A training and survey unit that clears old sea mines needs a small uncrewed underwater vehicle. It must swim out from a boat to a contact already found, creep up to it, and show it to a pilot who stays at a safe distance. The pilot steers by live video and sonar over an optical fibre that the vehicle pays out behind it. It only identifies: it carries no charge, and it comes back to be used again.

Two people launch it with a small hoist. The unit works in the sea but trains in a freshwater tank, and must change between the two without opening any dry space. If power fails, the vehicle must float up by itself. The unit's own workshop has a lathe, a mill and hand tools, and should be able to open, test and repair it.

The scanning sonar is already chosen. It is 72 mm across, has an M24 × 1.5 neck and must look ahead and down. Existing chargers suit a 25.9 V battery.

| Target | Value |
|---|---|
| Yearly volume | 60 |
| Depth | 300 m in sea water, IP68 |
| Top speed | 5 knots |
| Mass in air | 43 kg |
| Length, width, height | at most 1,700 × 650 × 600 mm |
| Distance from the pilot | at least 2,500 m of fibre |
| Power on board | 490 W continuous at 25.9 V |
| Time at that power | at least 45 min |
| View at rest | nose 20° up or down |
| Dead vehicle | floats, with at most 0.5 kg of lift |
| Lifting point | 950 N |
| Knocks on deck | 150 N sideways on outer parts, 100 N on slender supports |
| Build cost | under €40,000 |

The designer's answer:

## What 300 m and a slow approach ask

At 300 m the sea presses with 1,025 × 9.81 × 300 = 3.0 MPa. At 5 knots (2.57 m/s) I estimate 65 N of drag before struts and guards are counted in full, or 167 W of useful power. The hard part of the mission is slow, though: the vehicle must turn and aim its camera when water hardly flows past it.

## Four choices that set the layout

| Question | Chosen | Alternative | Why it loses |
|---|---|---|---|
| Steering | three thrusters, 222 mm off the axis | one stern screw with rudders | at 0.2 m/s a 0.01 m² rudder gives ½ × 1,025 × 0.2² × 0.01 = 0.2 N; one side thruster gives 60 N × 0.192 m = 11.5 N m |
| Aiming up or down at rest | a weight swinging inside the dry hull | a vertical tunnel thruster | it cuts through the dry space, and draws power for as long as the nose is held |
| Tail | flooded aft of the bulkhead | dry as far as the tail cone | π × 0.11² × 0.47 m adds up to 18 litres, so up to 18 kg more to ballast |
| Hull metal | aluminium | stainless steel | the 7 mm wall between the end seams weighs 9 kg in aluminium, 27 kg in steel |

Equal thrust drives ahead, port against starboard turns, and top against the lower pair pitches. A fourth thruster would add a motor, seals, bearings and a driver board. The cost aim speaks against it.

The flooded tail also lets the fibre leave without a sliding seal. It runs from a centre-pull pack through a guide tube to a trumpet of 25 mm radius.

## Keeping 3 MPa out

The hull is 220 mm across with a 7 mm wall: 3.0 × 110 / 7 = 47 MPa. A 4 mm wall would carry the pressure, but the nose's lead-in takes 1.4 mm of it, and an M5 countersink is 2.9 mm deep. Ring frames stand where fittings are screwed on, so their threads are blind.

The sea pushes each end on with π × 103² × 3.0 = 100 kN, so at depth the joint screws carry almost nothing. Each of the three hull joints has two O-rings.

The flat aft bulkhead is 16 mm thick over a 176 mm bore: 1.24 × 3.0 × (88/16)² = 113 MPa. A connector hole can double that locally, to 226 MPa against a yield of 276. This is the most heavily stressed part of the hull.

Camera and lamp look through separate acrylic windows 130 mm apart, which keeps much of the lamp's backscatter out of the picture. The chosen sonar screws into an M24 × 1.5 thread under the nose. Its head sits 122 to 156 mm below the axis, clear of the 110 mm hull radius, so it sees ahead and down.

## Thrusters and the swinging weight

| Axis | Needs | Has |
|---|---|---|
| Each thruster | 0.95 N m for 60 N at rest | direct motor, 0.7 N m rated, 0.95 peak |
| Swinging weight | its sector's 2.8 kg × 45 mm × 9.81 = 1.24 N m | worm gear motor, 1.4 N m rated |

The propellers' 100 mm pitch at 2,000 rpm gives 3.3 m/s without slip, which leaves 23% slip at 5 knots.

Each pod is dry, behind two lip seals rated at 35 bar with oil between them. The sea pushes the 10 mm shaft inward with about 235 N. With 69 N allowed for thrust and 30 N of preload, the fixed 6000 bearing carries about 335 N. So small a bearing may take a quarter of its static rating of nearly 2 kN along the shaft, or 490 N.

The outriggers are 12 mm thick and 64 mm long. A 150 N knock at the guard's rim bends one by 150 × 194 = 29 N m, about 20 MPa.

The weight turns 90° each way. With an estimated righting moment of 3.9 N m, the hull tilts by arctan(1.24 / (3.9 − 1.24)) = 25°. A clutch slips at 2 N m, before a knock can hurt the worm. A hood and a pan keep cables away from the weight.

## One vehicle, two waters

It displaces an estimated 48.5 litres, so sea water carries 1.2 kg more than fresh. Seven stainless blocks, screwed on outside, weigh 1.3 kg together and 1.1 kg under water. All are on in the sea and all off in the tank. No dry space is opened, but four sit under the fairing, which comes off first. Foam under the fairing and in the tail supplies the remaining lift.

## Making sixty a year

Sixty hulls don't pay for castings, so the pressure parts come from tube and bar. The hull is split in two, so the longest tube on the lathe is 409 mm instead of 760.

| Pieces | Material | Process and what it asks |
|---|---|---|
| Nose, hulls, bulkhead, collar, pods | 6061-T6 | turned and drilled, most also milled; hard anodised |
| Outriggers | 6061-T6 | milled, half from each end |
| Tray, straps, drive plates, optics bracket | 5052-H32 | laser-cut; tray and straps folded |
| Rotor shafts, lifting eye, rail pins, trim weights | 316 | turned, bent or sawn |
| Swinging weight, ballast block | brass C360 | milled; sawn |
| Propellers, hood, pan | PA12 | powder-printed; no tool for two hands of propeller |
| Guards | PA6-GF30 | moulded, 180 a year; 1° draft, hollow ring |
| Fairing | ABS | vacuum formed; 3° draft |
| Tail tube, cone, fins, skeg | ABS | turned or routed |
| Runners, tray ring, fibre funnel | acetal | routed or turned |
| Guide tube | PVC | sawn pipe |
| Buoyancy blocks, floats | foam | routed |

Motors, bearings, seals, connectors, sonar, camera, lamp, battery and fibre pack are bought. Building the pods round frameless motors also lets the workshop change a bearing or a seal.

## Wiring, assembly and service

Battery, boards and swinging weight sit on one tray, which is screwed to the bulkhead's front and slides in from aft on two runners. Six wet connectors and the fibre's penetrator share the bulkhead. They are plugged in through the collar's open end before the tail closes it. The service harness has no slack: it is plugged in with the tail held alongside, then clipped down.

The order is: bolt the hulls together, slide the tray in, plug in the nose's loom, close the nose, and draw a test vacuum through the nose plug. Collar, thrusters, tail and fairing follow. The fibre pack goes in from aft, just before funnel and tail cone, so a new one needs no dry joint opened.

## Verdict against the brief

| Target | Verdict |
|---|---|
| 60 a year | met: only guards and fairing need a mould or former |
| 300 m, IP68 | to be tested: bulkhead holes at 226 of 276 MPa, shaft seals at 30 of 35 bar |
| 5 knots | missed by estimate: about 4.5 with struts and guards counted in full; at 5 knots the thrusters must give at least 65 × (5/4.5)² = 80 N, and will draw more |
| 43 kg | missed: about 49 kg, because mass must nearly equal displacement; 43 kg means some 6 litres less and a new layout, so the buyer is asked: will 49 kg do? |
| Size | met: 1,500 × 567 × 515 mm of 1,700 × 650 × 600 |
| 2,500 m of fibre | not shown: 3,000 m of 0.65 mm cable would fill 89% of the pack's 1.12 litres, where perfect winding reaches 91%; 2,500 m fills 74%, so the maker must prove it by a sample, or the pack must grow |
| 490 W at 25.9 V | met: 18.9 A, or about 23 A when nearly flat, from a battery rated at 40 A behind a 30 A main fuse |
| 45 min | to be tested: 450 Wh / 490 W = 55 min when new; 45 min takes 82% of that, so measure it cold, and replace the battery before age takes the rest |
| 20° at rest | to be tested: 25° by estimate, but only about 21° nose up in fresh water; if that falls short, the trim weights must move |
| Floats, at most 0.5 kg | to be tested: 0.2 to 0.3 kg by estimate |
| 950 N lift | to be tested: 475 N × 16 mm / 100 mm³ = 76 MPa at the screw hole in the eye's foot, against about 205; the strip is 8 mm thick because 5 mm would see 194 MPa, too close for a hoisted load |
| 150 N knocks | to be tested on fins, skeg and guards |
| 100 N on supports | met only in cold-drawn bar: 226 MPa in a rail pin against at least 350; soft 316 yields at about 205, and the model doesn't specify cold-drawn yet, so the drawing must |
| Cost | not costed; three thrusters, own pods and stock tube serve it, but parts and labour must be priced against €40,000 before release |

These are the weak spots:

- If a fin's tab alone takes a knock at the tip, it sees 150 × 92 / 511 = 27 MPa. The fins are 10 mm thick for this: at 8 mm the tab would see 42 MPa, about the yield of ABS. The weld along the root adds some margin.
- The vehicle can't hang still. It holds depth under way, or nose down with a little thrust. The buyer must say whether a drifting view of the contact will do; if not, it needs a vertical thruster.
- The lifting eye stands aft of the centre of gravity, so a level lift needs a bridle to the two side points. Hooked by the eye alone, the vehicle drops its nose towards the crew, so a level lift from one hook is missed: eye and ring frames must move forward over that centre, the foam there be slotted but kept for its lift, and the ballast be set again to level the hull. The centre lies about 635 mm from the nose by estimate. There the front foot of the eye's 140 mm span would meet the hull joint's flange, so the eye needs a shorter span too.
- In fresh water it lies about 3° nose down.
- At peak thrust the motors have no torque in reserve, and the shaft seals' drag isn't counted. Larger motors must cover both.

The model that follows has neither the eye's move nor larger thrusters yet, and each point holds up its release:

1. Move the lifting eye, then proof-load it.
2. Size the thrusters again and time a run.
3. Knock the fins.
4. Get the buyer's answers on mass and on a drifting view.
5. Do the tests still open in the table, 300 m first.
6. Prove the fibre pack by a sample, specify cold-drawn rail pins, and price the build.

design.py (build123d, millimetres) builds the pieces and their assembly, and ends with product, the parts list, where each made piece names the folder of its shop programs. Its other words: bodies: what moves as one, the first standing still; joins: how the copies of a body hold; joints: a tree, each at 0 in the pose drawn; cables: drawn only; order: each copy with the way it comes from, and how far; show: about six seconds of the product at work; yearly: how many are made in a year; spec: the ratings, loads, sizes and flows of such a product; drives: what moves each axis; balances: it walks, flies, swims or balances. Part 1 of 4:

FILE: design.py
"""Fibre-guided mine identification vehicle: pressure hull, three outrigged thrusters and a pitch weight."""
import functools
import math
from collections import namedtuple

from build123d import *


# Hull pieces are drawn on the hull's datum: y is the station aft of the nose tip, +x is port.
# Angles round the hull count from the top toward port. A profile is a list of (radius, station);
# a third number makes an arc of that radius from the point before, clockwise if it is positive.

# A hole: drill, depth, thread, countersink, flat seat round the mouth, reamed size.
Drilling = namedtuple("Drilling", "d depth tap tap_depth sink seat seat_depth ream pitch", defaults=(0,) * 7)
PITCH = {3: 0.5, 4: 0.7, 5: 0.8, 6: 1.0, 10: 1.5, 12: 1.75}
CLEAR = {3: 3.4, 4: 4.5, 5: 5.5, 6: 6.6}
CAP_HEAD = {3: 5.5, 4: 7, 5: 8.5, 6: 10}
FLAT_HEAD = {3: 6.72, 4: 8.96, 5: 11.2}
DRILL_POINT = 0.3  # height of a 118 degree point, in diameters
EDGE_BREAK = 0.3  # on the hull's seams and lines, and on the milled rims of ports, pockets and hatch, where a hand meets them


def tapped(size, length, **more):
    """A thread for a screw that reaches `length` below the mouth."""
    pitch = more.get("pitch", PITCH.get(size))
    return Drilling(size - pitch, round(length + 3.1 * pitch, 1), size, round(length + 1.55 * pitch, 2), **more)


def tapped_through(size, wall, **more):
    pitch = more.get("pitch", PITCH.get(size))
    return Drilling(size - pitch, round(wall + 3.8 * pitch, 1), size, round(wall + 2.2 * pitch, 1), **more)


def clearance(size, wall, **more):
    return Drilling(CLEAR[size], wall + 1, **more)


def countersunk(size, wall):
    return clearance(size, wall, sink=FLAT_HEAD[size])


def radial(angle, y, r, x=0):
    """A place round the y axis, its z pointing outward."""
    return Rot(0, angle, 0) * Pos(x, y, r)


def polar(angle, y, r):
    return r * math.sin(math.radians(angle)), y, r * math.cos(math.radians(angle))


def fore(x, y, z):
    return Location((x, y, z), (90, 0, 0))


def aft(x, y, z):
    return Location((x, y, z), (-90, 0, 0))


def below(x, y, z):
    return Location((x, y, z), (180, 0, 0))


def sunk(places, depth):
    return [place * Pos(0, 0, -depth) for place in places]


def evenly(count, first=0):
    return [first + 360 * k / count for k in range(count)]


SIDES = (1, -1)
ON_FLOOR = (Align.CENTER, Align.CENTER, Align.MIN)
HANGING = (Align.CENTER, Align.CENTER, Align.MAX)

# ---- Pressure hull
HULL_R = 110
BORE_R = 103  # 206 H8; the 7 mm wall is rated to 300 m
RIB_R, RIB_W = 91, 14  # ring frames, which leave 4 round and under the blind screws
JOINT_R, RAMP_L = 88, 8  # bore under the radial screws, and the ramp that leads the tray ring into it
SPIGOT_R = BORE_R - 0.065  # 206 f7 once both faces are hard anodised
LEAD_R, LEAD_L = 1.1, 3  # lead-in at a spigot's tip
MOUTH_R, MOUTH_L = BORE_R + 1.4, 4  # 20 degree lead-in, which opens 0.6 clear of a seated O-ring
LAND_R, LAND_L = MOUTH_R - 0.08, 11.5  # as wide at the radial screws, so that their holes can't nick the O-rings
GROOVE_R, GROOVE_W, GROOVE_AT = BORE_R - 2.8, 4.8, (5, 13.5)  # from the spigot's tip; a 196.4 x 3.53 ring is stretched 2% and squeezed 20%
NOSE_SEAM, FLANGE_SEAM, HULL_END = 183, 554, 905
LONG_SPIGOT, SHORT_SPIGOT = 38, 28
FORE_TIP, AFT_TIP, BULKHEAD_TIP = NOSE_SEAM - LONG_SPIGOT, FLANGE_SEAM - SHORT_SPIGOT, HULL_END - LONG_SPIGOT
JOINT_ANGLES, JOINT_EDGE = evenly(10, 18), 8
NOSE_SCREWS = [radial(a, NOSE_SEAM - JOINT_EDGE, HULL_R) for a in JOINT_ANGLES]
BULKHEAD_SCREWS = [radial(a, HULL_END - JOINT_EDGE, HULL_R) for a in JOINT_ANGLES]
JOINT_CLEAR, JOINT_THREAD = countersunk(5, HULL_R - BORE_R), tapped(5, 8.4)
CLOCK_EDGE, CLOCK_HOLE, CLOCK_DEPTH, CLOCK_SLOT_W = 6, Drilling(3.8, 6.5, ream=4), 5.5, 4.2  # a pin on top lets nose and bulkhead go on one way only
NOSE_CLOCK, BULKHEAD_CLOCK = (radial(0, seam - CLOCK_EDGE, LAND_R) for seam in (NOSE_SEAM, HULL_END))
PRY_W, PRY_L = 16, 2.5  # notches above and below, where two levers draw a joint off its O-rings
FLANGE_R, FLANGE_TOE, FLANGE_SHOULDER, FLANGE_BACK = 127, 502, 540, 572
BOLT_R, BOLT_SEAT = 118.5, 541
BOLT_ANGLES = evenly(8, 22.5)
FLANGE_BOLTS = [fore(*polar(a, BOLT_SEAT, BOLT_R)) for a in BOLT_ANGLES]
BOLT_X, _, BOLT_Z = polar(BOLT_ANGLES[0], 0, BOLT_R)
POCKET_W, POCKET_ROUND, POCKET_FLOOR = 16, 3, BOLT_Z - 5.5  # for the bolts' heads, a pair to each side of the hull
DOWEL_AT = polar(180, FLANGE_SEAM, BOLT_R)  # clocks the two hulls
DOWEL_HOLE = Drilling(4.8, 9, ream=5)
JACK_THREADS = [aft(*polar(side * 90, FLANGE_BACK, BOLT_R)) for side in SIDES]  # two M6 screws press the hulls apart
RAIL_RIB, BRIDLE_RIB, CUP_RIB = FORE_RIBS = (256, 416, 470)
EYE_RIBS = (690, 830)
SEAT_R, SEAT_D = HULL_R - 1, 16.5  # spot faces under spacers, posts and cups
RIB_M6 = tapped(6, 10, seat=SEAT_D, seat_depth=HULL_R - SEAT_R)
POST_ANGLE = 31
POST_SEATS = [radial(side * POST_ANGLE, y, HULL_R) for y in (RAIL_RIB, CUP_RIB) for side in SIDES]
CUP_SEATS = [radial(a, CUP_RIB, HULL_R) for a in (0, 180)]
RAIL_SEATS = [radial(180, y, HULL_R) for y in (RAIL_RIB, BRIDLE_RIB)]
EYE_SEATS = [radial(0, y, HULL_R) for y in EYE_RIBS]
BRIDLE_SEATS = [radial(side * 90, BRIDLE_RIB, HULL_R) for side in SIDES]  # blanked points; with the eye they take a bridle that lifts the vehicle level
BRIDLE_HOLE = tapped(6, 9, seat=11, seat_depth=3)
PROBE_R, PROBE_SIZE = 96, (20, 10, 3)  # a leak probe 2 above the bilge at each joint
FORE_PROBE, FLANGE_PROBE, AFT_PROBE = PROBES = [fore(0, tip, -PROBE_R) for tip in (FORE_TIP, AFT_TIP, BULKHEAD_TIP)]
PROBE_HOLE = tapped(3, 5)


def spigot(tip):
    return [(SPIGOT_R - LEAD_R, tip), (SPIGOT_R, tip + LEAD_L)]


def mouth(end):
    return [(BORE_R, end - MOUTH_L), (MOUTH_R, end)]


def front_edge(r, y):
    return [(r - EDGE_BREAK, y), (r, y + EDGE_BREAK)]


def rear_edge(r, y):
    return [(r, y - EDGE_BREAK), (r - EDGE_BREAK, y)]


def screwed_spigot(tip, seam):
    return [*spigot(tip), (SPIGOT_R, seam - LAND_L - 1.4), (LAND_R, seam - LAND_L), (LAND_R, seam), *front_edge(HULL_R, seam)]


def screwed_mouth(end):
    return [*mouth(end - LAND_L - 1.2), (MOUTH_R, end - 0.5), (MOUTH_R + 0.5, end)]


def bays(start, ribs, end):
    """The stretches of thin wall between ring frames."""
    edges = [start, *(y + side * RIB_W / 2 for y in ribs for side in (-1, 1)), end]
    return list(zip(edges[::2], edges[1::2]))


FORE_OUTER = [*screwed_spigot(FORE_TIP, NOSE_SEAM), (HULL_R, FLANGE_TOE), (FLANGE_R, FLANGE_SHOULDER), *rear_edge(FLANGE_R, FLANGE_SEAM)]
*FORE_BAYS, FORE_MOUTH = bays(NOSE_SEAM + 7, FORE_RIBS, FLANGE_SEAM)
FORE_INNER = [(JOINT_R, FORE_TIP), (JOINT_R, FORE_BAYS[0][0] - RAMP_L), (RIB_R, FORE_BAYS[0][0]), (RIB_R, FORE_MOUTH[0]), (BORE_R, FORE_MOUTH[0]), *mouth(FLANGE_SEAM)]
AFT_OUTER = [*spigot(AFT_TIP), (SPIGOT_R, FLANGE_SEAM), *front_edge(FLANGE_R, FLANGE_SEAM), (FLANGE_R, FLANGE_BACK - 2), (FLANGE_R - 2, FLANGE_BACK), (HULL_R, FLANGE_BACK),
             *rear_edge(HULL_R, HULL_END)]
*AFT_BAYS, AFT_MOUTH = bays(FLANGE_SEAM + 4, EYE_RIBS, HULL_END)
AFT_INNER = [(RIB_R, AFT_TIP), (RIB_R, AFT_MOUTH[0] - 3), (RIB_R + 3, AFT_MOUTH[0]), (BORE_R, AFT_MOUTH[0]), *screwed_mouth(HULL_END)]

# ---- Nose: a flat crown with a round knuckle
CROWN_R, KNUCKLE_R = 300, 40
CROWN_ANGLE = math.asin((HULL_R - KNUCKLE_R) / (CROWN_R - KNUCKLE_R))
KNUCKLE_END = CROWN_R - (CROWN_R - KNUCKLE_R) * math.cos(CROWN_ANGLE)
NOSE_OUTER = [(0, 0), (CROWN_R * math.sin(CROWN_ANGLE), CROWN_R * (1 - math.cos(CROWN_ANGLE)), -CROWN_R), (HULL_R, KNUCKLE_END, -KNUCKLE_R), *rear_edge(HULL_R, NOSE_SEAM)]
NOSE_WALL, NOSE_BORE_R, NOSE_COVE = 52, 99, 6
NOSE_POCKET_R, NOSE_POCKET = 20, 16
NOSE_INNER = [(0, NOSE_POCKET), (NOSE_POCKET_R, NOSE_POCKET), (NOSE_POCKET_R, NOSE_WALL), (NOSE_BORE_R - NOSE_COVE, NOSE_WALL), (NOSE_BORE_R, NOSE_WALL + NOSE_COVE, -NOSE_COVE),
              (NOSE_BORE_R, FORE_TIP - 18), (BORE_R, FORE_TIP - 14), *screwed_mouth(NOSE_SEAM)]
PORT_X, PORT_FLOOR, PORT_R, PORT_FLARE = 65, 26, 35.5, 18
RETAINER_R, RETAINER_BORE_R, RETAINER_T, RETAINER_PCR = 34.8, 25.5, 5, 30.5
WINDOW_R, WINDOW_T, APERTURE_R, WINDOW_MOUTH = 27, 15, 21, 0.5
RETAINER_SEAT = PORT_FLOOR + RETAINER_T
WINDOW_SEAT = RETAINER_SEAT + WINDOW_T
GLAND_R, GLAND_W, GLAND_END = WINDOW_R + 1.4, 2.7, WINDOW_SEAT - 2.3  # the O-ring lies in the bore's wall, behind the retainer's screws
PORT_PROFILE = [(0, -1), (PORT_R + (PORT_FLOOR + 1) * math.tan(math.radians(PORT_FLARE)), -1), (PORT_R, PORT_FLOOR), (PORT_R, RETAINER_SEAT), (WINDOW_R + WINDOW_MOUTH, RETAINER_SEAT),
                (WINDOW_R, RETAINER_SEAT + WINDOW_MOUTH), (WINDOW_R, WINDOW_SEAT), (APERTURE_R, WINDOW_SEAT), (APERTURE_R, NOSE_WALL + 1), (0, NOSE_WALL + 1)]
WINDOW_PLAY = 0.15  # acrylic swells with warmth and water
WINDOW_LEAD_R, WINDOW_LEAD_L = 0.5, 1.4  # 20 degree lead-in, which opens the O-ring
PANE_R, PANE_T = WINDOW_R - WINDOW_PLAY, WINDOW_T - WINDOW_PLAY
WINDOW_PROFILE = [(0, 0), (PANE_R - WINDOW_LEAD_R, 0), (PANE_R, WINDOW_LEAD_L), (PANE_R, PANE_T), (0, PANE_T)]
RETAINERS = [fore(side * PORT_X, RETAINER_SEAT, 0) for side in SIDES]
RETAINER_HOLES = [Rot(0, 0, a) * Pos(RETAINER_PCR, 0, RETAINER_T) for a in evenly(6)]
RETAINER_CLEAR = clearance(3, RETAINER_T, seat=6, seat_depth=3)
RETAINER_SCREWS = [ring * hole for ring in RETAINERS for hole in RETAINER_HOLES]
PLUG_Z, PLUG_SEAT, PLUG_R, PLUG_T, PLUG_THREAD, PLUG_STEM = 59, 13, 11, 5, 12, 16  # vacuum test plug
PLUG_POCKET_R = 12.5
PLUG_GROOVE, PLUG_RING_DEPTH = (7.5, 10.2), 1.5  # the sea presses the O-ring on the inner wall
PLUG_SLOT_W, PLUG_SLOT_DEPTH, PLUG_SLOT_L = 2.5, 2, 16
PLUG_AT = fore(0, PLUG_SEAT, PLUG_Z)
PLUG_HOLE = tapped_through(PLUG_THREAD, NOSE_WALL - PLUG_SEAT)
SONAR_Y, SONAR_R, SONAR_BAND, SONAR_BOTTOM = 104, 36, 122, 156
SONAR_SEAT = radial(180, SONAR_Y, HULL_R)
SONAR_HOLE = tapped_through(24, HULL_R - NOSE_BORE_R + 1, pitch=1.5, seat=36, seat_depth=2)  # M24 x 1.5 neck
BRACKET_T, BRACKET_W, BRACKET_H, BRACKET_ROUND, OPTIC_EAR = 5, 180, 68, 30, 26
BRACKET_HOLES = [Pos(side * 32, side * 22, BRACKET_T) for side in SIDES]
OPTIC_HOLES = [Pos(x * PORT_X, y * OPTIC_EAR, BRACKET_T) for x in SIDES for y in SIDES]
BRACKET_AT = aft(0, NOSE_WALL, 0)
OPTIC_FLANGE, OPTIC_BACK = 3.5, 44

# ---- Aft bulkhead and thruster collar
BULKHEAD_FACE, BULKHEAD_BACK, RIM_END, RIM_BORE_R = 895, 911, 938, 99
COLLAR_R, COLLAR_BORE_R, COLLAR_LAND_R, COLLAR_END = 111, 107, 99, 1085
RIDGE_R, RIDGE_FROM, RIDGE_TO = 114, 919, 941
STRUT_BOLT_Y = (1036, 1068)  # each on a ring frame
COLLAR_MOUTH, COLLAR_BAY, _ = bays(BULKHEAD_BACK, STRUT_BOLT_Y, COLLAR_END)
SEAMS, SEAM_W, SEAM_DEPTH = (1015, 1079), 3, 1  # two lines round the collar
RIM_R = COLLAR_BORE_R - 0.08
BULKHEAD_OUTER = [*screwed_spigot(BULKHEAD_TIP, HULL_END), (HULL_R, BULKHEAD_BACK), (RIM_R, BULKHEAD_BACK), (RIM_R, RIM_END - 1), (RIM_R - 1, RIM_END)]
BULKHEAD_INNER = [(JOINT_R, BULKHEAD_TIP), (JOINT_R, BULKHEAD_FACE), (0, BULKHEAD_FACE), (0, BULKHEAD_BACK), (RIM_BORE_R, BULKHEAD_BACK), (RIM_BORE_R, RIM_END)]
SOCKET_L, SOCKET_STEM = 28, 22  # wet-mate connectors in two rows, with room for fingers between their plugs
SOCKET_SPOTS = {"port": (-31, 72), "top": (0, 72), "starboard": (31, 72), "transponder": (-62, 72), "service": (62, 72), "altimeter": (-32, 38), "fibre": (32, 38)}
SOCKETS = {name: aft(*polar(a, BULKHEAD_BACK, r)) for name, (a, r) in SOCKET_SPOTS.items()}
VALVE_AT, VALVE_L = aft(0, BULKHEAD_BACK, -45), 16  # lets out the gas of a failing cell
SOCKET_HOLE = tapped_through(10, BULKHEAD_BACK - BULKHEAD_FACE)
DEPTH_AT = aft(30, BULKHEAD_BACK, -50)  # reads the still water in the collar
TAIL_LAP, TAIL_SPIGOT_R = 20, 105
COLLAR_OUTER = [(HULL_R, BULKHEAD_BACK), (RIDGE_R, RIDGE_FROM), (RIDGE_R, RIDGE_TO), (COLLAR_R, RIDGE_TO + 6), *rear_edge(COLLAR_R, COLLAR_END), (TAIL_SPIGOT_R, COLLAR_END),
                (TAIL_SPIGOT_R, COLLAR_END + TAIL_LAP - 1), (TAIL_SPIGOT_R - 1, COLLAR_END + TAIL_LAP)]
COLLAR_INNER = [(COLLAR_BORE_R + 0.5, BULKHEAD_BACK), (COLLAR_BORE_R, BULKHEAD_BACK + 0.5), (COLLAR_BORE_R, COLLAR_MOUTH[1]), (COLLAR_LAND_R, COLLAR_MOUTH[1]), (COLLAR_LAND_R, COLLAR_END + TAIL_LAP)]
COLLAR_SCREWS = [radial(a, 929, RIDGE_R) for a in evenly(6, 30)]
HATCH_Y, HATCH_W, HATCH_L, HATCH_ROUND = 980, 64, 48, 12  # cable opening on top
DRAIN_ANGLE, DRAIN_D = 205, 24  # drain and cable opening below
# The anode lies on a bare spot face. Threads and screw seats are masked from anodising and paint, so the screws of each joint bond
# collar, bulkhead, hulls, nose, outriggers, pods and fittings to it, at under 1 ohm
ANODE_ANGLE, ANODE_R = -60, 16
ANODE_SEAT = radial(ANODE_ANGLE, STRUT_BOLT_Y[0], COLLAR_R)
ANODE_HOLE = tapped_through(6, COLLAR_R - COLLAR_LAND_R, seat=2 * ANODE_R + 1, seat_depth=1.5)
SKEG_T, SKEG_SEAT_R = 15, 141
SKEG_ROOT, SKEG_FLAT_FROM = COLLAR_R - 0.5, RIDGE_TO + 7  # a flat on the collar keeps the skeg from rocking
SKEG_OUTLINE = [(862, -SKEG_ROOT), (RIDGE_FROM - 10, -SKEG_ROOT), (RIDGE_FROM - 1, -RIDGE_R - 1), (RIDGE_TO + 1, -RIDGE_R - 1), (RIDGE_TO + 10, -SKEG_ROOT), (1146, -SKEG_ROOT), (1132, -172), (905, -141)]
SKEG_SCREWS = [radial(180, y, SKEG_SEAT_R) for y in STRUT_BOLT_Y]
SKEG_HOLE = clearance(5, 62, seat=9, seat_depth=32)

# ---- Flooded tail
TAIL_R, TAIL_BORE_R, TAIL_END, CONE_END, CONE_ARC, CONE_WALL = 109, TAIL_SPIGOT_R + 0.3, 1375, 1500, 110, 5
TAIL_SCREWS = [radial(a, COLLAR_END + TAIL_LAP / 2, TAIL_R) for a in evenly(6, 30)]
CONE_SCREWS = [radial(a, TAIL_END - TAIL_LAP / 2, TAIL_R) for a in evenly(6, 30)]
CONE_BORE_R, CONE_SHOULDER, CONE_FLOOR, FLOOD_ANGLE = 96, TAIL_END + 5, 1464, 35
TRUMPET_R, TRUMPET_WRAP = 25, 55  # the fibre's least bend; the trumpet curls on past its crest, until a fibre that is pulled ahead lies on the cone
FIN_T, FIN_EDGE, FIN_ROUND, FIN_HEEL, FIN_CORNERS = 10, 3, 8, 54, [(1392, 152), (CONE_END, 164), (CONE_END, 60)]
FIN_TAB, FIN_SLOT_END, FIN_SLOT_W, FIN_COVE = (64, 86), 8, FIN_T + 0.3, 1.6  # radii between which a fin's tab passes the cone's wall
PAD_R, PAD_ANGLES, PAD_FROM, PAD_TO, PAD_LIP = 114, (17, 73), 1275, 1354, 1.2  # service pad
PAD_SOCKET_Y, ENABLE_ANGLE, CHARGE_ANGLE = 1335, 27, 62
PAD_SEATS = [radial(a, PAD_SOCKET_Y, PAD_R) for a in (ENABLE_ANGLE, CHARGE_ANGLE)]
PAD_HOLE, PAD_STEM = Drilling(12.5, PAD_R - TAIL_R + 1, seat=21, seat_depth=1), 18
TAIL_SLOT_ANGLE, TAIL_SLOT_Y, TAIL_SLOT_L, TAIL_SLOT_W = 55, 1225, 56, 18  # passes the 15 mm plug of the service harness
VENT_R, VENT_L, VENT_STEM_R = 6, 11, 3  # three plugs on top let the last air out
TAIL_VENTS = [radial(0, y, TAIL_R) for y in (1230, 1285, 1340)]
TAIL_DRAIN = radial(180, 1285, TAIL_R)
CABLE_D, CLAMP_W, CLAMP_L, CLAMP_T, CLAMP_RISE = 8, 12, 20, 1.5, 6  # clamps behind the slot and under the belly
CLAMP_R, BELLY_ANGLE = math.sqrt(TAIL_BORE_R**2 - (CLAMP_W / 2) ** 2), 192
CLAMPS = [radial(TAIL_SLOT_ANGLE, 1264, CLAMP_R) * below(0, 0, 0), radial(DRAIN_ANGLE, 815, HULL_R), radial(BELLY_ANGLE, 652, HULL_R)]
# Three P-clips hold the service harness down, from the hatch to behind the top propeller: angle, station, radius and skew of each screw
CLIP_SEATS = [radial(a, y, r) * Rot(0, 0, -skew) for a, y, r, skew in ((27, STRUT_BOLT_Y[0], COLLAR_R, 10), (39, 1114, TAIL_R, 20), (50, 1164, TAIL_R, 30))]
CLIP_W, CLIP_T, CLIP_BEND, CLIP_HOLE, CLIP_REACH, CLIP_END, CLIP_WASHER_T = 10, 1.2, 1, 4.4, 12, 17, 0.8
CLIP_H, CLIP_RISE = 2 * CLIP_T + 0.2, CLIP_T + CABLE_D / 2
COIL_FROM, COIL_TO, COIL_R, COIL_BORE_R, SLEEVE_R = 1130, 1250, 60, 25, 66  # centre-pull fibre pack
FRAME_T, FRAME_R, FRAME_LIP_R, FRAME_RECESS, FRAME_ARM_W, FRAME_COVE, FRAME_ARMS = 10, 81, 52, 5, 20, 6, evenly(4)
PACK_BORE_R, PACK_FLOAT_R = SLEEVE_R + 0.3, 95  # a foam sleeve from frame to frame guides the pack into the wider recess
PACK_FLOAT_FROM, PACK_FLOAT_L, PACK_SEAT_R = COIL_FROM + FRAME_RECESS, COIL_TO - COIL_FROM - FRAME_RECESS - FRAME_T, PACK_BORE_R + 0.3
FIBRE_SOCKET_X, FIBRE_WAY_R = -95, 11  # beside the pack's rear end, where a hand reaches it; its lead lies in a groove of the foam
FUNNEL_R, FUNNEL_T, FUNNEL_PCR, FUNNEL_HUB_R, BELL_MOUTH = 80, 5, 74, 13, 16
GUIDE_R, GUIDE_BORE_R, GUIDE_FROM, GUIDE_TO, GUIDE_LAP = 8, 5, COIL_TO + 20, CONE_END - TRUMPET_R - 1, 12
GUIDE_LEAD_R, GUIDE_LEAD_L = 3, 6  # the cone that finds the guide tube
GUIDE_L = GUIDE_TO - GUIDE_FROM - 1  # end play for the tolerances of tube, frames and cone
FUNNEL_OUTER = [(FUNNEL_R, COIL_TO), (FUNNEL_R, COIL_TO + FUNNEL_T), (FUNNEL_HUB_R + 14, COIL_TO + FUNNEL_T), (FUNNEL_HUB_R, COIL_TO + FUNNEL_T + 14), (FUNNEL_HUB_R, GUIDE_FROM + GUIDE_LAP)]
FUNNEL_INNER = [(GUIDE_BORE_R + BELL_MOUTH, COIL_TO), (GUIDE_BORE_R, COIL_TO + BELL_MOUTH, BELL_MOUTH), (GUIDE_BORE_R, GUIDE_FROM), (GUIDE_R + 0.1, GUIDE_FROM),
                (GUIDE_R + 0.1, GUIDE_FROM + GUIDE_LAP - GUIDE_LEAD_L), (GUIDE_R + GUIDE_LEAD_R, GUIDE_FROM + GUIDE_LAP)]
FUNNEL_SCREWS = [aft(*polar(a, COIL_TO + FUNNEL_T, FUNNEL_PCR)) for a in FRAME_ARMS]
FUNNEL_VENTS = [aft(*polar(a, COIL_TO + FUNNEL_T, 46)) for a in evenly(8, 22.5)]
FUNNEL_VENT = Drilling(18, FUNNEL_T + 1)  # passes the plug of the pack

# ---- Fairing and deck fittings
FAIRING_FROM, FAIRING_TO, FAIRING_R, FAIRING_W, FAIRING_FOOT, FAIRING_WALL = 93, 779, 148, 95, 50, 4
FAIRING_DRAFT, FAIRING_EDGE = 3, 12
LIP_R, LIP_CORNER_R, HEEL_R = 220, 48, 20  # in plan
FAIRING_GAP, TRIM_R = 0.5, 8  # the rim's play on the hull; radius of its notches
LIP_GAP, LIP_GAP_ANGLES, LIP_GAP_END = 4.5, (10, 46), 150  # flooding slits under the lip
FLANGE_NOTCH = [(FLANGE_TOE - 19, FAIRING_FOOT), (FLANGE_SHOULDER - 4, 93), (FLANGE_BACK + 7, 93), (FLANGE_BACK + 7, FAIRING_FOOT)]
LOOP_Y, CABLE_NOTCH_Z = (710, 790), 73  # the two cables round the port side
POST_R, SPACER_L = 8, 16
POST_L, POST_STUD, POST_FLATS, POST_FLAT_L = FAIRING_R - FAIRING_WALL - SEAT_R - 0.2, 9, 13, 10  # screwed into the hull
FAIRING_VENTS = [radial(0, y, FAIRING_R) for y in (116, 257, 349)]  # let the air out beside the foam blocks
FAIRING_SCREWS = sunk(POST_SEATS, HULL_R - FAIRING_R)
FOAM_L, FOAM_W, FOAM_AT = 78, 64, (168, 268, 596)
FLOAT_R, FLOAT_L, FLOAT_FROM = 74, 81, 1290  # two rings in the tail that carry the stern
FOAM_IN_R, FOAM_OUT_R = HULL_R + 1, FAIRING_R - FAIRING_WALL
CUP_R, CUP_BORE_R, CUP_FLOOR, CUP_FOOT, TOP_CUP_L, KEEL_CUP_L = 27, 22, 7, 1.6, 42, 26
TRANSDUCER_R, TRANSDUCER_LAP, TRANSPONDER_L, ALTIMETER_L, CUP_CABLE = 26, 8, 35, 16, 13
CUP_SLOT_W, CUP_SLOT_DEPTH = 10, CUP_CABLE + 5  # the cable is laid in from the rim
EYE_W, EYE_T, EYE_BEND_R, EYE_ANGLE, EYE_FOOT, EYE_TOE = 16, 8, 12, 48, 16, 10
EYE_SPAN, EYE_Y, EYE_SLOT_FROM = EYE_RIBS[1] - EYE_RIBS[0], sum(EYE_RIBS) / 2, 706
RAIL_FROM, RAIL_TO, RAIL_W, RAIL_H, RAIL_PIN_Y = 244, 442, 30, 20, (397, 435)
RAIL_RECESS = 4  # the spacers stand in the rail while it is offered up
RAIL_TOP = SEAT_R + SPACER_L - RAIL_RECESS
RAIL_HOLES = [radial(180, y, RAIL_TOP + RAIL_H) for y in (RAIL_RIB, BRIDLE_RIB)]
RAIL_PINS = [radial(180, y, RAIL_TOP + RAIL_H) for y in RAIL_PIN_Y]
RAIL_CLEAR = clearance(6, RAIL_H, seat=11, seat_depth=11)
PIN_R, PIN_L = 3, 48
PIN_HOLE = Drilling(5.9, 13)  # for the pin's knurled end
# Seven weights set buoyancy and trim without breaking a seal: all on in sea water, all off in fresh water.
# Four stand high, under the fairing, which leaves the pitch weight less righting moment to work against; three are on the skeg's starboard side
TRIM_SIZE, TRIM_HOLLOW_W, TRIM_PITCH, TRIM_ANGLE, SKEG_TRIM_R = (20, 40, 30), 14, 41, 11, 131
TRIM_HOLLOW = HULL_R - math.sqrt(HULL_R**2 - (TRIM_HOLLOW_W / 2) ** 2)
DECK_TRIMS = [radial((k - 1.5) * TRIM_ANGLE, BRIDLE_RIB, HULL_R) for k in range(4)]
SKEG_TRIMS = [Location((-SKEG_T / 2, 930 + k * TRIM_PITCH, -SKEG_TRIM_R), (0, -90, 0)) for k in range(3)]

# ---- Thrusters, drawn about their own y axis from the cap's face, the hull toward -z
THRUSTER_ANGLES, THRUSTER_R, POD_Y = evenly(3), 222, 990
ROTOR_TURNS, ENTRY_ANGLES = (28, -16, 16), (180, 270, 90)
STATIONS = [radial(a, POD_Y, THRUSTER_R) for a in THRUSTER_ANGLES]
UPRIGHT = [Pos(*polar(a, POD_Y, THRUSTER_R)) for a in THRUSTER_ANGLES]
POD_R, POD_BORE_R, POD_FROM, POD_STEP, POD_STEP_R, POD_END = 37, 30, 9, 100, 33, 116
# The pod is dry: a frameless motor on a shaft in two bearings, behind two PTFE lip seals with oil between them
STATOR_FROM, STATOR_END, STATOR_BORE_R, WINDING_R, WINDING_L, MAGNET_R, POD_FLOOR = 40, 60, 18.5, 28, 4.5, 18, 66
# The 6000 takes the thrust both ways: its outer ring lies between circlip and shoulder, its inner ring is clamped by the rotor's nut. The 6900 floats
Race = namedtuple("Race", "r inner_r start end")
FIXED, FLOATING, RACE_BORE_R = Race(13, 7.5, 70, 78), Race(11, 6.9, 98, 104), 5
FIXED_SEAT_R, FLOATING_SEAT_R = FIXED.r + 0.005, FLOATING.r + 0.005  # 26 and 22 H7, masked
CIRCLIP_R, CIRCLIP_T, CIRCLIP_GROOVE = 13.6, 1.2, (FIXED.start - 1.3, FIXED.start)  # DIN 472 26 x 1.2
WAVE_R, WAVE_BORE_R, WAVE_T, WAVE_HIGH = 10.8, 8.9, 0.3, 1.2  # 2.06 high when free; it preloads the bearings with 30 N and carries no thrust
SEAL_R, INNER_SEAL_R, SEAL_L, THROAT_R, OIL_R = 11, 9.5, 7, 5.5, 9.8
SEAL_BOSS_R, SEAL_BOSS_END = 17, 131  # inside the propeller's hub
WAVE_SEAT, SEAL_FROM, OIL_FROM, INNER_SEAL_FROM = FLOATING.end + WAVE_HIGH, *(SEAL_BOSS_END - k * SEAL_L for k in (1, 2, 3))
POD_OUTER = [(POD_R, POD_FROM), (POD_R, POD_STEP), (POD_STEP_R, POD_STEP), (POD_STEP_R, POD_END - 0.8), (POD_STEP_R - 0.8, POD_END), (SEAL_BOSS_R, POD_END), (SEAL_BOSS_R, SEAL_BOSS_END - 0.8),
             (SEAL_BOSS_R - 0.8, SEAL_BOSS_END)]
MOTOR_BORE = [(POD_BORE_R + 0.7, POD_FROM), (POD_BORE_R, POD_FROM + 2), (POD_BORE_R, STATOR_END), (WINDING_R + 0.8, STATOR_END), (WINDING_R + 0.8, POD_FLOOR)]
RACE_BORE = [(FIXED_SEAT_R + 0.5, POD_FLOOR), (FIXED_SEAT_R, POD_FLOOR + 0.5), (FIXED_SEAT_R, FIXED.end), (FLOATING_SEAT_R + 0.3, FIXED.end), (FLOATING_SEAT_R, FIXED.end + 0.5),
             (FLOATING_SEAT_R, WAVE_SEAT), (THROAT_R, WAVE_SEAT)]
SEAL_BORE = [(THROAT_R, INNER_SEAL_FROM), (INNER_SEAL_R, INNER_SEAL_FROM), (INNER_SEAL_R, OIL_FROM), (OIL_R, OIL_FROM + 1), (OIL_R, SEAL_FROM), (SEAL_R, SEAL_FROM), (SEAL_R, SEAL_BOSS_END - 1),
             (SEAL_R + 0.4, SEAL_BOSS_END)]
POD_INNER = MOTOR_BORE + RACE_BORE + SEAL_BORE
POD_CORE_R = 22
POD_CORE, POD_CORES = Drilling(13, 32), [fore(*polar(a, POD_FLOOR, POD_CORE_R)) for a in evenly(8, 180)[1:]]  # lighten the block
# Two sealing screws under the propeller: one to fill the oil, where water shows long before it reaches the motor, and one to draw a test vacuum through a core
PORT_SCREW_L, OIL_PORT, TEST_PORT = 6, radial(0, (OIL_FROM + SEAL_FROM) / 2, SEAL_BOSS_R), aft(*polar(315, POD_END, POD_CORE_R))
OIL_HOLE, TEST_HOLE = tapped_through(4, SEAL_BOSS_R - OIL_R, seat=8.5, seat_depth=0.8), tapped(4, PORT_SCREW_L)._replace(depth=POD_END - POD_FLOOR - POD_CORE.depth)
CAP_BOSS_R, CAP_BOSS, CAP_END, CAP_PCR = 27, 4, 33, 33.3
CAP_SPIGOT_R, CAP_BORE_R, CAP_GROOVE_R, CAP_GROOVE = POD_BORE_R - 0.07, 26, POD_BORE_R - 1.55, (19.5, 22.2)  # the O-ring lies behind the screws' holes
CAP_OUTER = [(0, 0), (CAP_BOSS_R - CAP_BOSS + 1, 0), (CAP_BOSS_R, CAP_BOSS - 1, 1 - CAP_BOSS), (CAP_BOSS_R, CAP_BOSS), (POD_R - 0.8, CAP_BOSS), (POD_R, CAP_BOSS + 0.8), (POD_R, POD_FROM),
             (CAP_SPIGOT_R, POD_FROM), (CAP_SPIGOT_R, CAP_END - 1), (CAP_SPIGOT_R - 0.4, CAP_END)]
CAP_INNER = [(0, POD_FROM), (CAP_BORE_R, POD_FROM), (CAP_BORE_R, CAP_END)]
CAP_SCREWS = [fore(*polar(a, CAP_BOSS, CAP_PCR)) for a in evenly(6, 180)[1:]]  # none under the cable entry
ENTRY_W, ENTRY_T, ENTRY_L, ENTRY_STEM, BOOT_L, FERRULE_L = 20, 14, 38, 12, 18, 4
# The entry's leads are 120 long, to be plugged into the stator with the cap held off; they then lie coiled in the cap, and a baffle keeps them from the rotor
LEAD_D, LEAD_BEND, LEAD_COIL_R = 2.4, 10, 22
# The socket's three pins stand in a row along the winding, outside the stator's bore, so that the magnet ring goes in and out past it
MOTOR_PLUG_ANGLE, MOTOR_PLUG, MOTOR_PLUG_L, MOTOR_PINS, MOTOR_PINS_L, MOTOR_SOCKET_Y = 280, (13, 6), 10, (11, 4), 5, 26
MOTOR_SOCKET = radial(MOTOR_PLUG_ANGLE, MOTOR_SOCKET_Y, LEAD_COIL_R) * fore(0, 0, 0)
BAFFLE_R, BAFFLE_T, BAFFLE_FROM, BAFFLE_HAT_R, BAFFLE_TOP = POD_BORE_R - 0.3, 1.2, CAP_END + 0.3, 9.5, 27.5  # shut in between cap and stator
STRUT_FROM, STRUT_L, STRUT_T, STRUT_EDGE, STRUT_COVE, STRUT_CORNER = 1020, 64, 12, 3, 5.2, 3.5
FOOT_W, FOOT_TOP, SADDLE_W, SADDLE_BOTTOM = 31, 119, 15, 179
FOOT_ANGLE = 11  # the bolts lean outward, so that a straight driver passes the pod
FOOT_BOLTS = [radial(side * FOOT_ANGLE, y, FOOT_TOP) for y in STRUT_BOLT_Y for side in SIDES]
POD_SCREW_Y, POD_SCREW_SEAT = (1062, 1076), 118  # up through the strut into the pod's solid block
POD_SCREWS = [below(0, y, POD_SCREW_SEAT) for y in POD_SCREW_Y]
GUARD_R, GUARD_BORE_R, GUARD_FROM, GUARD_TO, GUARD_WALL, ARM_T = 91, 78, 122, 156, 3.4, 4
GUARD_PARTING, GUARD_SLOPE = GUARD_FROM + 14, math.tan(math.radians(1))
GUARD_SCREWS = [radial(a, (POD_STEP + POD_END) / 2, POD_R) for a in evenly(3, 15)]
HUB_R, HUB_FROM, HUB_END, HUB_ROUND = 32.5, 117.5, 170, 14
HUB_WALL, HUB_BOSS_R, HUB_SEAT, WASHER_T = 3, 9, 158, 1.6
SHAFT_R, SHAFT_FLAT, SHAFT_SLIP_R, SHAFT_COLLAR_R = 3.98, 3.1, RACE_BORE_R - 0.02, 6.5  # rotor and propeller each sit on a flat, under a lock nut
CHROME_T = 0.03  # hard chrome, 65 HRC, on the land where the seals' lips run
SHAFT_LAND_R, ROTOR_SPACER = SHAFT_SLIP_R - CHROME_T, (RACE_BORE_R + 0.025, 7, FIXED.start - STATOR_END)
SHAFT_THREAD, SHAFT_STEM, SHAFT_SHOULDER = 6, 10, SEAL_BOSS_END + 2
SHAFT_FLATS = [(STATOR_FROM + 0.5, STATOR_END + 0.5), (SHAFT_SHOULDER, HUB_SEAT - 0.5)]
SHAFT_FORE = [(SHAFT_R, SHAFT_FLATS[0][0] + 0.4), (SHAFT_R, SHAFT_FLATS[0][1]), (SHAFT_SLIP_R, SHAFT_FLATS[0][1]), (SHAFT_SLIP_R, FIXED.start - 0.5), (RACE_BORE_R, FIXED.start), (RACE_BORE_R, FIXED.end)]
SHAFT_AFT = [(RACE_BORE_R, FLOATING.start), (RACE_BORE_R, FLOATING.end), (SHAFT_LAND_R, FLOATING.end + 0.5), (SHAFT_LAND_R, SHAFT_SHOULDER - 1), (SHAFT_LAND_R - 0.3, SHAFT_SHOULDER),
             (SHAFT_R, SHAFT_SHOULDER), (SHAFT_R, SHAFT_FLATS[1][1] - 0.4)]
BLADES, BLADE_Y, BLADE_PITCH = 5, 145, 100  # at 0.95 N m one gives 60 N at rest, and three give 5 knots against 65 N of drag
BLADE_ROWS = [(29.5, 20, 5), (42, 22, 4.4), (56, 25, 3.6), (67, 27, 2.8), (75, 26, 2.2)]  # radius, chord, thickness

# ---- Equipment tray and all on it
TRAY_TOP, TRAY_T, TRAY_BEND_R, TRAY_W, TRAY_SIDE_TOP, TRAY_FROM, TAB_W, TAB_TOP = -18, 3, 4, 79, 6, 172, 60, 14
TRAY_UNDER, TRAY_INSET = TRAY_TOP - TRAY_T, TRAY_T + TRAY_BEND_R + 2
TAB_SCREWS = [fore(x, BULKHEAD_FACE - TRAY_T, 3) for x in (-48, -16, 16, 48)]
RING_T, RING_R, RING_WINDOW_R, RING_BAR, RING_CHAMFER, RING_NOTCH = 10, JOINT_R - 0.3, 74, (-14, 46), 3, 6  # the leak probes' lead passes under the notch
RING_SCREWS = [fore(side * 45, TRAY_FROM - RING_T, 3) for side in SIDES]
# Keyed sockets on the ring, in the hull's mouth: thread, pitch, place
Panel = namedtuple("Panel", "size pitch x")
LOOM_SOCKET, PROBE_SOCKET = Panel(16, 1.5, -20), Panel(8, 1, 30)
PANEL_Z, PANEL_STEM, PANEL_FLANGE, PANEL_NOSE, PANEL_PLUG = 30, 16, 3, 10, 33
# Two runners under the tray slide on the hull's ring frames, and butt on the bulkhead, which takes the bending off the tray's tab
RUNNER_X, RUNNER_T, RUNNER_FROM, RUNNER_RAMP, RUNNER_CHORD, RUNNER_WINDOW = 68, 8, TRAY_FROM + 1, 15, 8, 62
RUNNER_LOW, RUNNER_ENDS = (-math.sqrt(r**2 - (RUNNER_X + RUNNER_T / 2) ** 2) for r in (RIB_R - 0.2, RING_R - 0.5))
RUNNER_SCREW_Y = range(210, 851, 160)
RUNNER_SCREWS = [Pos(side * RUNNER_X, y, TRAY_TOP) for side in SIDES for y in RUNNER_SCREW_Y]
BATTERY_FROM, BATTERY_L, BATTERY_W, BATTERY_H = 243, 266, 100, 46
MAT_T, MAT_L, MAT_GAP = 3, 40, 2  # foam pads, which the straps squeeze by a third
STRAP_DEPTH = BATTERY_H + MAT_GAP
STRAP_Y, STRAP_W, STRAP_T, STRAP_BEND_R, STRAP_END, STRAP_HOLE_X = (275, 481), 20, 1.5, 2, 63.5, 58.5
STRAP_SCREWS = [below(side * STRAP_HOLE_X, y, TRAY_UNDER - STRAP_T) for y in STRAP_Y for side in SIDES]
PAYLOAD_FROM, PAYLOAD_L, PAYLOAD_W, PAYLOAD_H = 182, 55, 100, 20  # inert brass block, sized to leave 0.3 kg of buoyancy in sea water
PAYLOAD_SCREWS = [Pos(side * 36, PAYLOAD_FROM + y, TRAY_TOP) for y in (14, PAYLOAD_L - 14) for side in SIDES]
CABLE_WAY_X, CABLE_WAY_Y, CABLE_WAY_R = 46, 670, 12.7  # passes the battery's XT60 plug
# Each cable tie goes round its bundle and a bar: the rim of the tray's side, over a slot, or a saddle on the pitch weight's hood or pan
BUNDLE_R, TIE_W, TIE_T, TIE_HEAD, TIE_BAR, TIE_SLOT, TIE_Y = 5, 3.6, 1.2, (6.4, 6.2, 4.6), (TRAY_T, 5), (6, 3), (440, 750)
TIE_SLOT_Z = TRAY_SIDE_TOP - TIE_BAR[1] - TIE_SLOT[1] / 2
STANDOFF_D, STANDOFF_L, CLINCH_D, BOARD_T, BOARD_INSET = 4.2, 10, 5.4, 1.6, 4.5
DECK = TRAY_UNDER + STANDOFF_L
Module = namedtuple("Module", "width length places")
COMPASS = Module(36, 44, [(0, 0)])  # on the optics bracket, 175 from the battery
CONTROL_BOARD = Module(96, 110, [(0, 335)])
CONVERTER = Module(64, 84, [(0, 455)])
POWER_BOARD = Module(130, 84, [(0, 729)])
DRIVER_BOARD = Module(42, 94, [(x, 820) for x in (-45, 0, 45)])
# Where each plug stands on its board
CONTROL_PLUGS = {"lamp": (-28, -47), "compass": (-8, -47), "converter": (16, -47), "depth": (41, -30), "aft leak": (41, -12), "altimeter": (41, 6), "transponder": (41, 26),
                 "angle": (-41, 24), "pitch": (-41, -26), "supply": (-41, 0), "driver 1": (-24, 47), "driver 2": (0, 47), "driver 3": (24, 47), "fore leak": (31, -47)}
POWER_PLUGS = {"battery": (-48, -20), "charge": (-14, -35), "driver 1": (-42, 30), "driver 2": (-14, 30), "driver 3": (14, 30), "enable": (50, 24), "supply": (56, -2)}
MAIN_FUSE_AT, FUSE_PEG_R = (-22, -16), 1.2
DRIVER_PLUGS = {"supply": (0, -39), "motor": (0, 39), "signal": (-16, -25)}


def corners(module):
    return [(x * (module.width / 2 - BOARD_INSET), y * (module.length / 2 - BOARD_INSET)) for x in SIDES for y in SIDES]


COMPASS_HOLES = [Pos(x, y, BRACKET_T) for x, y in corners(COMPASS)]
STANDOFFS = [(x + u, y + v) for m in (CONTROL_BOARD, CONVERTER, POWER_BOARD, DRIVER_BOARD) for x, y in m.places for u, v in corners(m)]

# ---- Pitch weight, drawn about its own z axis with y up
PITCH_Y, PITCH_RANGE = 596, 90  # its 1.24 N m, half the motor's stall, tilts the hull 25 degrees each way at rest; the thrusters hold steeper attitudes
PITCH_SIDES = [Pos(0, PITCH_Y, 0) * Rot(0, 0, a) * Plane.YZ.location for a in (0, 180)]  # motor to port, sensor to starboard
WEIGHT_R, WEIGHT_ARC, WEIGHT_T, WEIGHT_HUB_R, WEIGHT_ROUND = 81.5, 120, 48, 19, 11
CHEEK_IN, CHEEK_T, CHEEK_W, CHEEK_SHOULDER, STOP_HEIGHT, STOP_R, STOP_SLEEVE_R = 26, 16, 34, 31, 38, 4, 7
CHEEK_OUTLINE = [(-CHEEK_W, TRAY_TOP), (CHEEK_W, TRAY_TOP), (CHEEK_W, CHEEK_SHOULDER), (9, STOP_HEIGHT + 9), (-9, STOP_HEIGHT + 9), (-CHEEK_W, CHEEK_SHOULDER)]
CHEEK_FEET = [Location((side * 24, TRAY_TOP, CHEEK_T / 2), (90, 0, 0)) for side in SIDES]
CHEEKS = [side * Pos(0, 0, CHEEK_IN) for side in PITCH_SIDES]
CHEEK_SCREWS = sunk([cheek * foot for cheek in CHEEKS for foot in CHEEK_FEET], -TRAY_T)
BEARING_R, BEARING_BORE_R, BEARING_W, CHEEK_BORE_R = 14, 7.5, 7, 12  # 6902
BEARING_SEAT_R, BEARING_SEAT_L = BEARING_R - 0.01, BEARING_W + 0.1  # 28 N7
AXLE_R, AXLE_END, GRUB_AT = 9, CHEEK_IN + CHEEK_T - 0.5, CHEEK_IN + 11.5
AXLE_PROFILE = [(0, 0), (AXLE_R - 0.02, 0), (AXLE_R - 0.02, CHEEK_IN), (BEARING_BORE_R, CHEEK_IN), (BEARING_BORE_R, AXLE_END - 0.5), (BEARING_BORE_R - 0.5, AXLE_END), (0, AXLE_END)]
AXLE_SOCKET = Drilling(5.8, 12, ream=6.02)
GRUB = Location((-BEARING_BORE_R, 0, -GRUB_AT), (0, -90, 0))  # at the sensor's end
# The motor drives a sleeve in a tolerance ring, which slips at 2 N m and so spares the worm a knock; the sensor stays true to the weight
CLUTCH_R, CLUTCH_DEPTH, CLUTCH_L, CLUTCH_ROOT_R, CLUTCH_RING_W, MOTOR_SHAFT_R, MOTOR_FLAT = 5.5, 12, 11, 5, 8, 3, 2.5
CLUTCH_SLEEVE_R, CLUTCH_GROOVE = CLUTCH_R - 0.03, ((CLUTCH_L - CLUTCH_RING_W) / 2, (CLUTCH_L + CLUTCH_RING_W) / 2)
CHEEK_ACCESS = Location((CHEEK_W, 0, GRUB_AT - CHEEK_IN), (0, 90, 0))
CROSS_PIN_L = 32
PLATE_T, PLATE_BOTTOM, PLATE_BORE_R = 4, -16, 5.5
PLATE_HOLES = [(side * 24, 24) for side in SIDES]
GEARBOX, GEARBOX_NOSE, GEARBOX_HOLES = (46, 32, 25), 14.5, [(x, side * 9) for x in (8, -25) for side in SIDES]
PLATES = [cheek * Pos(0, 0, CHEEK_T) for cheek in CHEEKS]
MOTOR_AT, SENSOR_AT = [plate * below(0, 0, PLATE_T) for plate in PLATES]
# A hood above the tray and a pan below it shut the weight in, and pass the ring frames; they are drawn about the axle, with y along the hull
HOOD_AT, HOOD_T, HOOD_ROUND, HOOD_PLAY, NOTCH_PLAY = Pos(0, PITCH_Y, 0), 2, 3, 1.5, 0.6
HOOD_R, HOOD_X = WEIGHT_R + HOOD_PLAY + HOOD_T, WEIGHT_T / 2 + HOOD_PLAY + HOOD_T
EAR_X, EAR_Y, EAR_R, HOOD_EAR_T, PAN_EAR_T = 35, 46, 6, 4, 10

EARS = [(side * EAR_X, end * EAR_Y) for side in SIDES for end in SIDES]
HOOD_SADDLE, PAN_SADDLE, SADDLE_L, SADDLE_GAP = (55, 53), (35, -45), 10, 2.5  # y and z of each

AXIS_Z = THRUSTER_R / 2 + GUARD_R  # the lower guards touch the floor


def outline(points, plane=Plane.XY):
    """A closed sketch through points; a point with a third number is reached by an arc."""
    with BuildSketch() as sketch:
        with BuildLine():
            for a, b in zip(points, [*points[1:], points[0]]):
                RadiusArc(a[:2], b[:2], b[2]) if len(b) > 2 else Line(a[:2], b)
        make_face()
    return plane * sketch.sketch


def backward(points):
    """The same path from its other end."""
    return [points[-1][:2], *((*a[:2], -b[2]) if len(b) > 2 else a[:2] for a, b in zip(points[-2::-1], points[::-1]))]


def band(r0, r1, s0, s1):
    return [(r0, s0), (r1, s0), (r1, s1), (r0, s1)]


@functools.cache
def cutter(hole):
    """The room that a hole takes, from its mouth toward -z."""
    r = hole.d / 2
    steps = [(hole.seat / 2, hole.seat_depth), (hole.tap / 2, hole.tap_depth), (hole.ream / 2, hole.depth - 0.5), (r, hole.depth)]
    steps = [step for step in steps if step[0]]
    points, top = ([(hole.sink / 2, 0)], hole.sink / 2 - r) if hole.sink else ([], 0)
    for radius, depth in steps:
        points += [(radius, -top), (radius, -depth)]
        top = depth
    with BuildPart() as room:
        revolve(outline([(0, 0), *points, (0, -hole.depth - DRILL_POINT * hole.d)], Plane.XZ))
    return room.part


def drill(*patterns):
    """Cuts each (hole, places) out of the piece being built."""
    for hole, places in patterns:
        add([place * cutter(hole) for place in places], mode=Mode.SUBTRACT)


def turn_grooves(tip):
    for at in GROOVE_AT:
        revolve(outline(band(GROOVE_R, BORE_R + 1, tip + at, tip + at + GROOVE_W)), Axis.Y, mode=Mode.SUBTRACT)


def cut_notches(end):
    """The two pry notches and the clock pin's slot in a rim."""
    with BuildSketch() as pry:
        with Locations((0, end)):
            SlotOverall(PRY_W, 2 * PRY_L)
    extrude(pry.sketch, HULL_R + 1, both=True, mode=Mode.SUBTRACT)
    with BuildSketch() as slot:
        with Locations((0, end)):
            SlotCenterToCenter(2 * CLOCK_EDGE + 1, CLOCK_SLOT_W, rotation=90)
    extrude(slot.sketch, HULL_R + 1, mode=Mode.SUBTRACT)


def flatted(r, flat):
    """A round section with a flat toward +y."""
    with BuildSketch() as sketch:
        Circle(r)
        with Locations((0, flat)):
            Rectangle(2 * r, r, align=(Align.CENTER, Align.MIN), mode=Mode.SUBTRACT)
    return sketch.sketch


def threaded_stem(size, length):
    """The profile of a screwed stem from its tip up to a shoulder at 0, with chamfer and relief."""
    pitch = PITCH[size]
    root = round(size / 2 - 0.7 * pitch, 1)
    return [(0, -length), (root, -length), (size / 2, size / 2 - root - length), (size / 2, -2 * pitch), (root, -2 * pitch), (root, 0)]


# ---------------------------------------------------------------- nose
NOSE_HOLES = [(JOINT_CLEAR, NOSE_SCREWS), (tapped(3, 6), sunk(RETAINER_SCREWS, RETAINER_T)), (PLUG_HOLE, [PLUG_AT]),
              (tapped(4, 7), sunk([BRACKET_AT * hole for hole in BRACKET_HOLES], BRACKET_T))]


def make_nose():
    with BuildPart() as port:
        revolve(outline(PORT_PROFILE), Axis.Y)
        revolve(outline(band(0, GLAND_R, GLAND_END - GLAND_W, GLAND_END)), Axis.Y)
    with BuildPart() as nose:
        revolve(outline(NOSE_OUTER + backward(NOSE_INNER)), Axis.Y)
        with Locations([Location((side * PORT_X, 0, 0), (0, 180, 0)) for side in SIDES]):
            add(port.part, mode=Mode.SUBTRACT)
        with BuildSketch(Plane(PLUG_AT)):
            Circle(PLUG_POCKET_R)
        extrude(amount=PLUG_SEAT, mode=Mode.SUBTRACT)
        with BuildSketch(Plane(PLUG_AT)):
            Circle(PLUG_GROOVE[1])
            Circle(PLUG_GROOVE[0], mode=Mode.SUBTRACT)
        extrude(amount=-PLUG_RING_DEPTH, mode=Mode.SUBTRACT)
        cut_notches(NOSE_SEAM)
        drill(*NOSE_HOLES, (SONAR_HOLE, [SONAR_SEAT]))
    return nose.part


def make_window():
    with BuildPart() as window:
        revolve(outline(WINDOW_PROFILE, Plane.XZ))
    return window.part


def make_window_retainer():
    with BuildPart() as ring:
        revolve(outline(band(RETAINER_BORE_R, RETAINER_R, 0, RETAINER_T), Plane.XZ))
        drill((RETAINER_CLEAR, RETAINER_HOLES))
    return ring.part


PLUG_PROFILE = [*threaded_stem(PLUG_THREAD, PLUG_STEM), (PLUG_R, 0), (PLUG_R, PLUG_T - 0.8), (PLUG_R - 0.8, PLUG_T), (0, PLUG_T)]


def make_nose_plug():
    with BuildPart() as plug:
        revolve(outline(PLUG_PROFILE, Plane.XZ))
        with BuildSketch(Plane.XY.offset(PLUG_T)):
            SlotOverall(PLUG_SLOT_L, PLUG_SLOT_W)
        extrude(amount=-PLUG_SLOT_DEPTH, mode=Mode.SUBTRACT)
    return plug.part


BRACKET_DRILLING = [(clearance(4, BRACKET_T), BRACKET_HOLES), (tapped_through(3, BRACKET_T), OPTIC_HOLES + COMPASS_HOLES)]


def optics_outline():
    with BuildSketch() as sketch:
        RectangleRounded(BRACKET_W, BRACKET_H, BRACKET_ROUND)
        with GridLocations(2 * PORT_X, 0, 2, 1):
            Circle(APERTURE_R, mode=Mode.SUBTRACT)
    return sketch.sketch


def make_optics_bracket():
    with BuildPart() as bracket:
        extrude(optics_outline(), BRACKET_T)
        drill(*BRACKET_DRILLING)
    return bracket.part


# ---------------------------------------------------------------- hull
FORE_HOLES = [(JOINT_THREAD, sunk(NOSE_SCREWS, HULL_R - LAND_R)), (CLOCK_HOLE, [NOSE_CLOCK]), (RIB_M6, POST_SEATS + CUP_SEATS + RAIL_SEATS), (BRIDLE_HOLE, BRIDLE_SEATS), (PROBE_HOLE, [FORE_PROBE]),
              (tapped(5, 10.3), DECK_TRIMS), (DOWEL_HOLE, [aft(*DOWEL_AT)]), (clearance(6, FLANGE_SEAM - BOLT_SEAT), [aft(*polar(a, FLANGE_SEAM, BOLT_R)) for a in BOLT_ANGLES])]
AFT_HOLES = [(JOINT_CLEAR, BULKHEAD_SCREWS), (RIB_M6, EYE_SEATS), (DOWEL_HOLE._replace(ream=5.08), [fore(*DOWEL_AT)]), (PROBE_HOLE, [FLANGE_PROBE]),
             (tapped(6, 12), sunk(FLANGE_BOLTS, FLANGE_SEAM - BOLT_SEAT)), (tapped_through(6, FLANGE_BACK - FLANGE_SEAM), JACK_THREADS)]


def make_hull_section(outer, inner, thin, tip, holes):
    with BuildPart() as hull:
        revolve(outline(outer + backward(inner)), Axis.Y)
        for start, end in thin:
            revolve(outline(band(RIB_R - 1, BORE_R, start, end)), Axis.Y, mode=Mode.SUBTRACT)
        turn_grooves(tip)
        drill(*holes)
    return hull.part


def make_fore_hull():
    with BuildPart() as hull:
        add(make_hull_section(FORE_OUTER, FORE_INNER, FORE_BAYS, FORE_TIP, FORE_HOLES))
        with BuildSketch(*(Plane(radial(a, BOLT_SEAT, POCKET_FLOOR)) for a in evenly(4))):
            with GridLocations(2 * BOLT_X, 0, 2, 1):
                RectangleRounded(POCKET_W, BOLT_SEAT - FLANGE_TOE + POCKET_ROUND, POCKET_ROUND, align=(Align.CENTER, Align.MAX))
        extrude(amount=FLANGE_R - POCKET_FLOOR, mode=Mode.SUBTRACT)
    return hull.part


def make_aft_hull():
    with BuildPart() as hull:
        add(make_hull_section(AFT_OUTER, AFT_INNER, AFT_BAYS, AFT_TIP, AFT_HOLES))
        cut_notches(HULL_END)
    return hull.part


BULKHEAD_HOLES = [(JOINT_THREAD, sunk(BULKHEAD_SCREWS, HULL_R - LAND_R)), (tapped_through(5, RIM_R - RIM_BORE_R), sunk(COLLAR_SCREWS, RIDGE_R - RIM_R)), (SOCKET_HOLE, [*SOCKETS.values(), VALVE_AT]),
                  (tapped_through(6, BULKHEAD_BACK - BULKHEAD_FACE), [DEPTH_AT]), (tapped(5, 9), sunk(TAB_SCREWS, TRAY_T)), (CLOCK_HOLE, [BULKHEAD_CLOCK]), (PROBE_HOLE, [AFT_PROBE])]


def make_aft_bulkhead():
    with BuildPart() as bulkhead:
        revolve(outline(BULKHEAD_OUTER + backward(BULKHEAD_INNER)), Axis.Y)
        turn_grooves(BULKHEAD_TIP)
        drill(*BULKHEAD_HOLES)
    return bulkhead.part


FOOT_PLACES = [Rot(0, a, 0) * bolt for a in THRUSTER_ANGLES for bolt in FOOT_BOLTS]
COLLAR_HOLES = [(countersunk(5, RIDGE_R - COLLAR_BORE_R), COLLAR_SCREWS), (tapped_through(6, COLLAR_R - COLLAR_LAND_R), sunk(FOOT_PLACES, FOOT_TOP - COLLAR_R)),
                (tapped_through(4, TAIL_SPIGOT_R - COLLAR_LAND_R), sunk(TAIL_SCREWS, TAIL_R - TAIL_SPIGOT_R)),
                (tapped_through(5, SKEG_ROOT - COLLAR_LAND_R), sunk(SKEG_SCREWS, SKEG_SEAT_R - SKEG_ROOT)), (ANODE_HOLE, [ANODE_SEAT]),
                (tapped_through(4, COLLAR_R - COLLAR_LAND_R), CLIP_SEATS[:1]), (Drilling(DRAIN_D, 8, sink=DRAIN_D + 2), [radial(DRAIN_ANGLE, HATCH_Y, COLLAR_R)])]
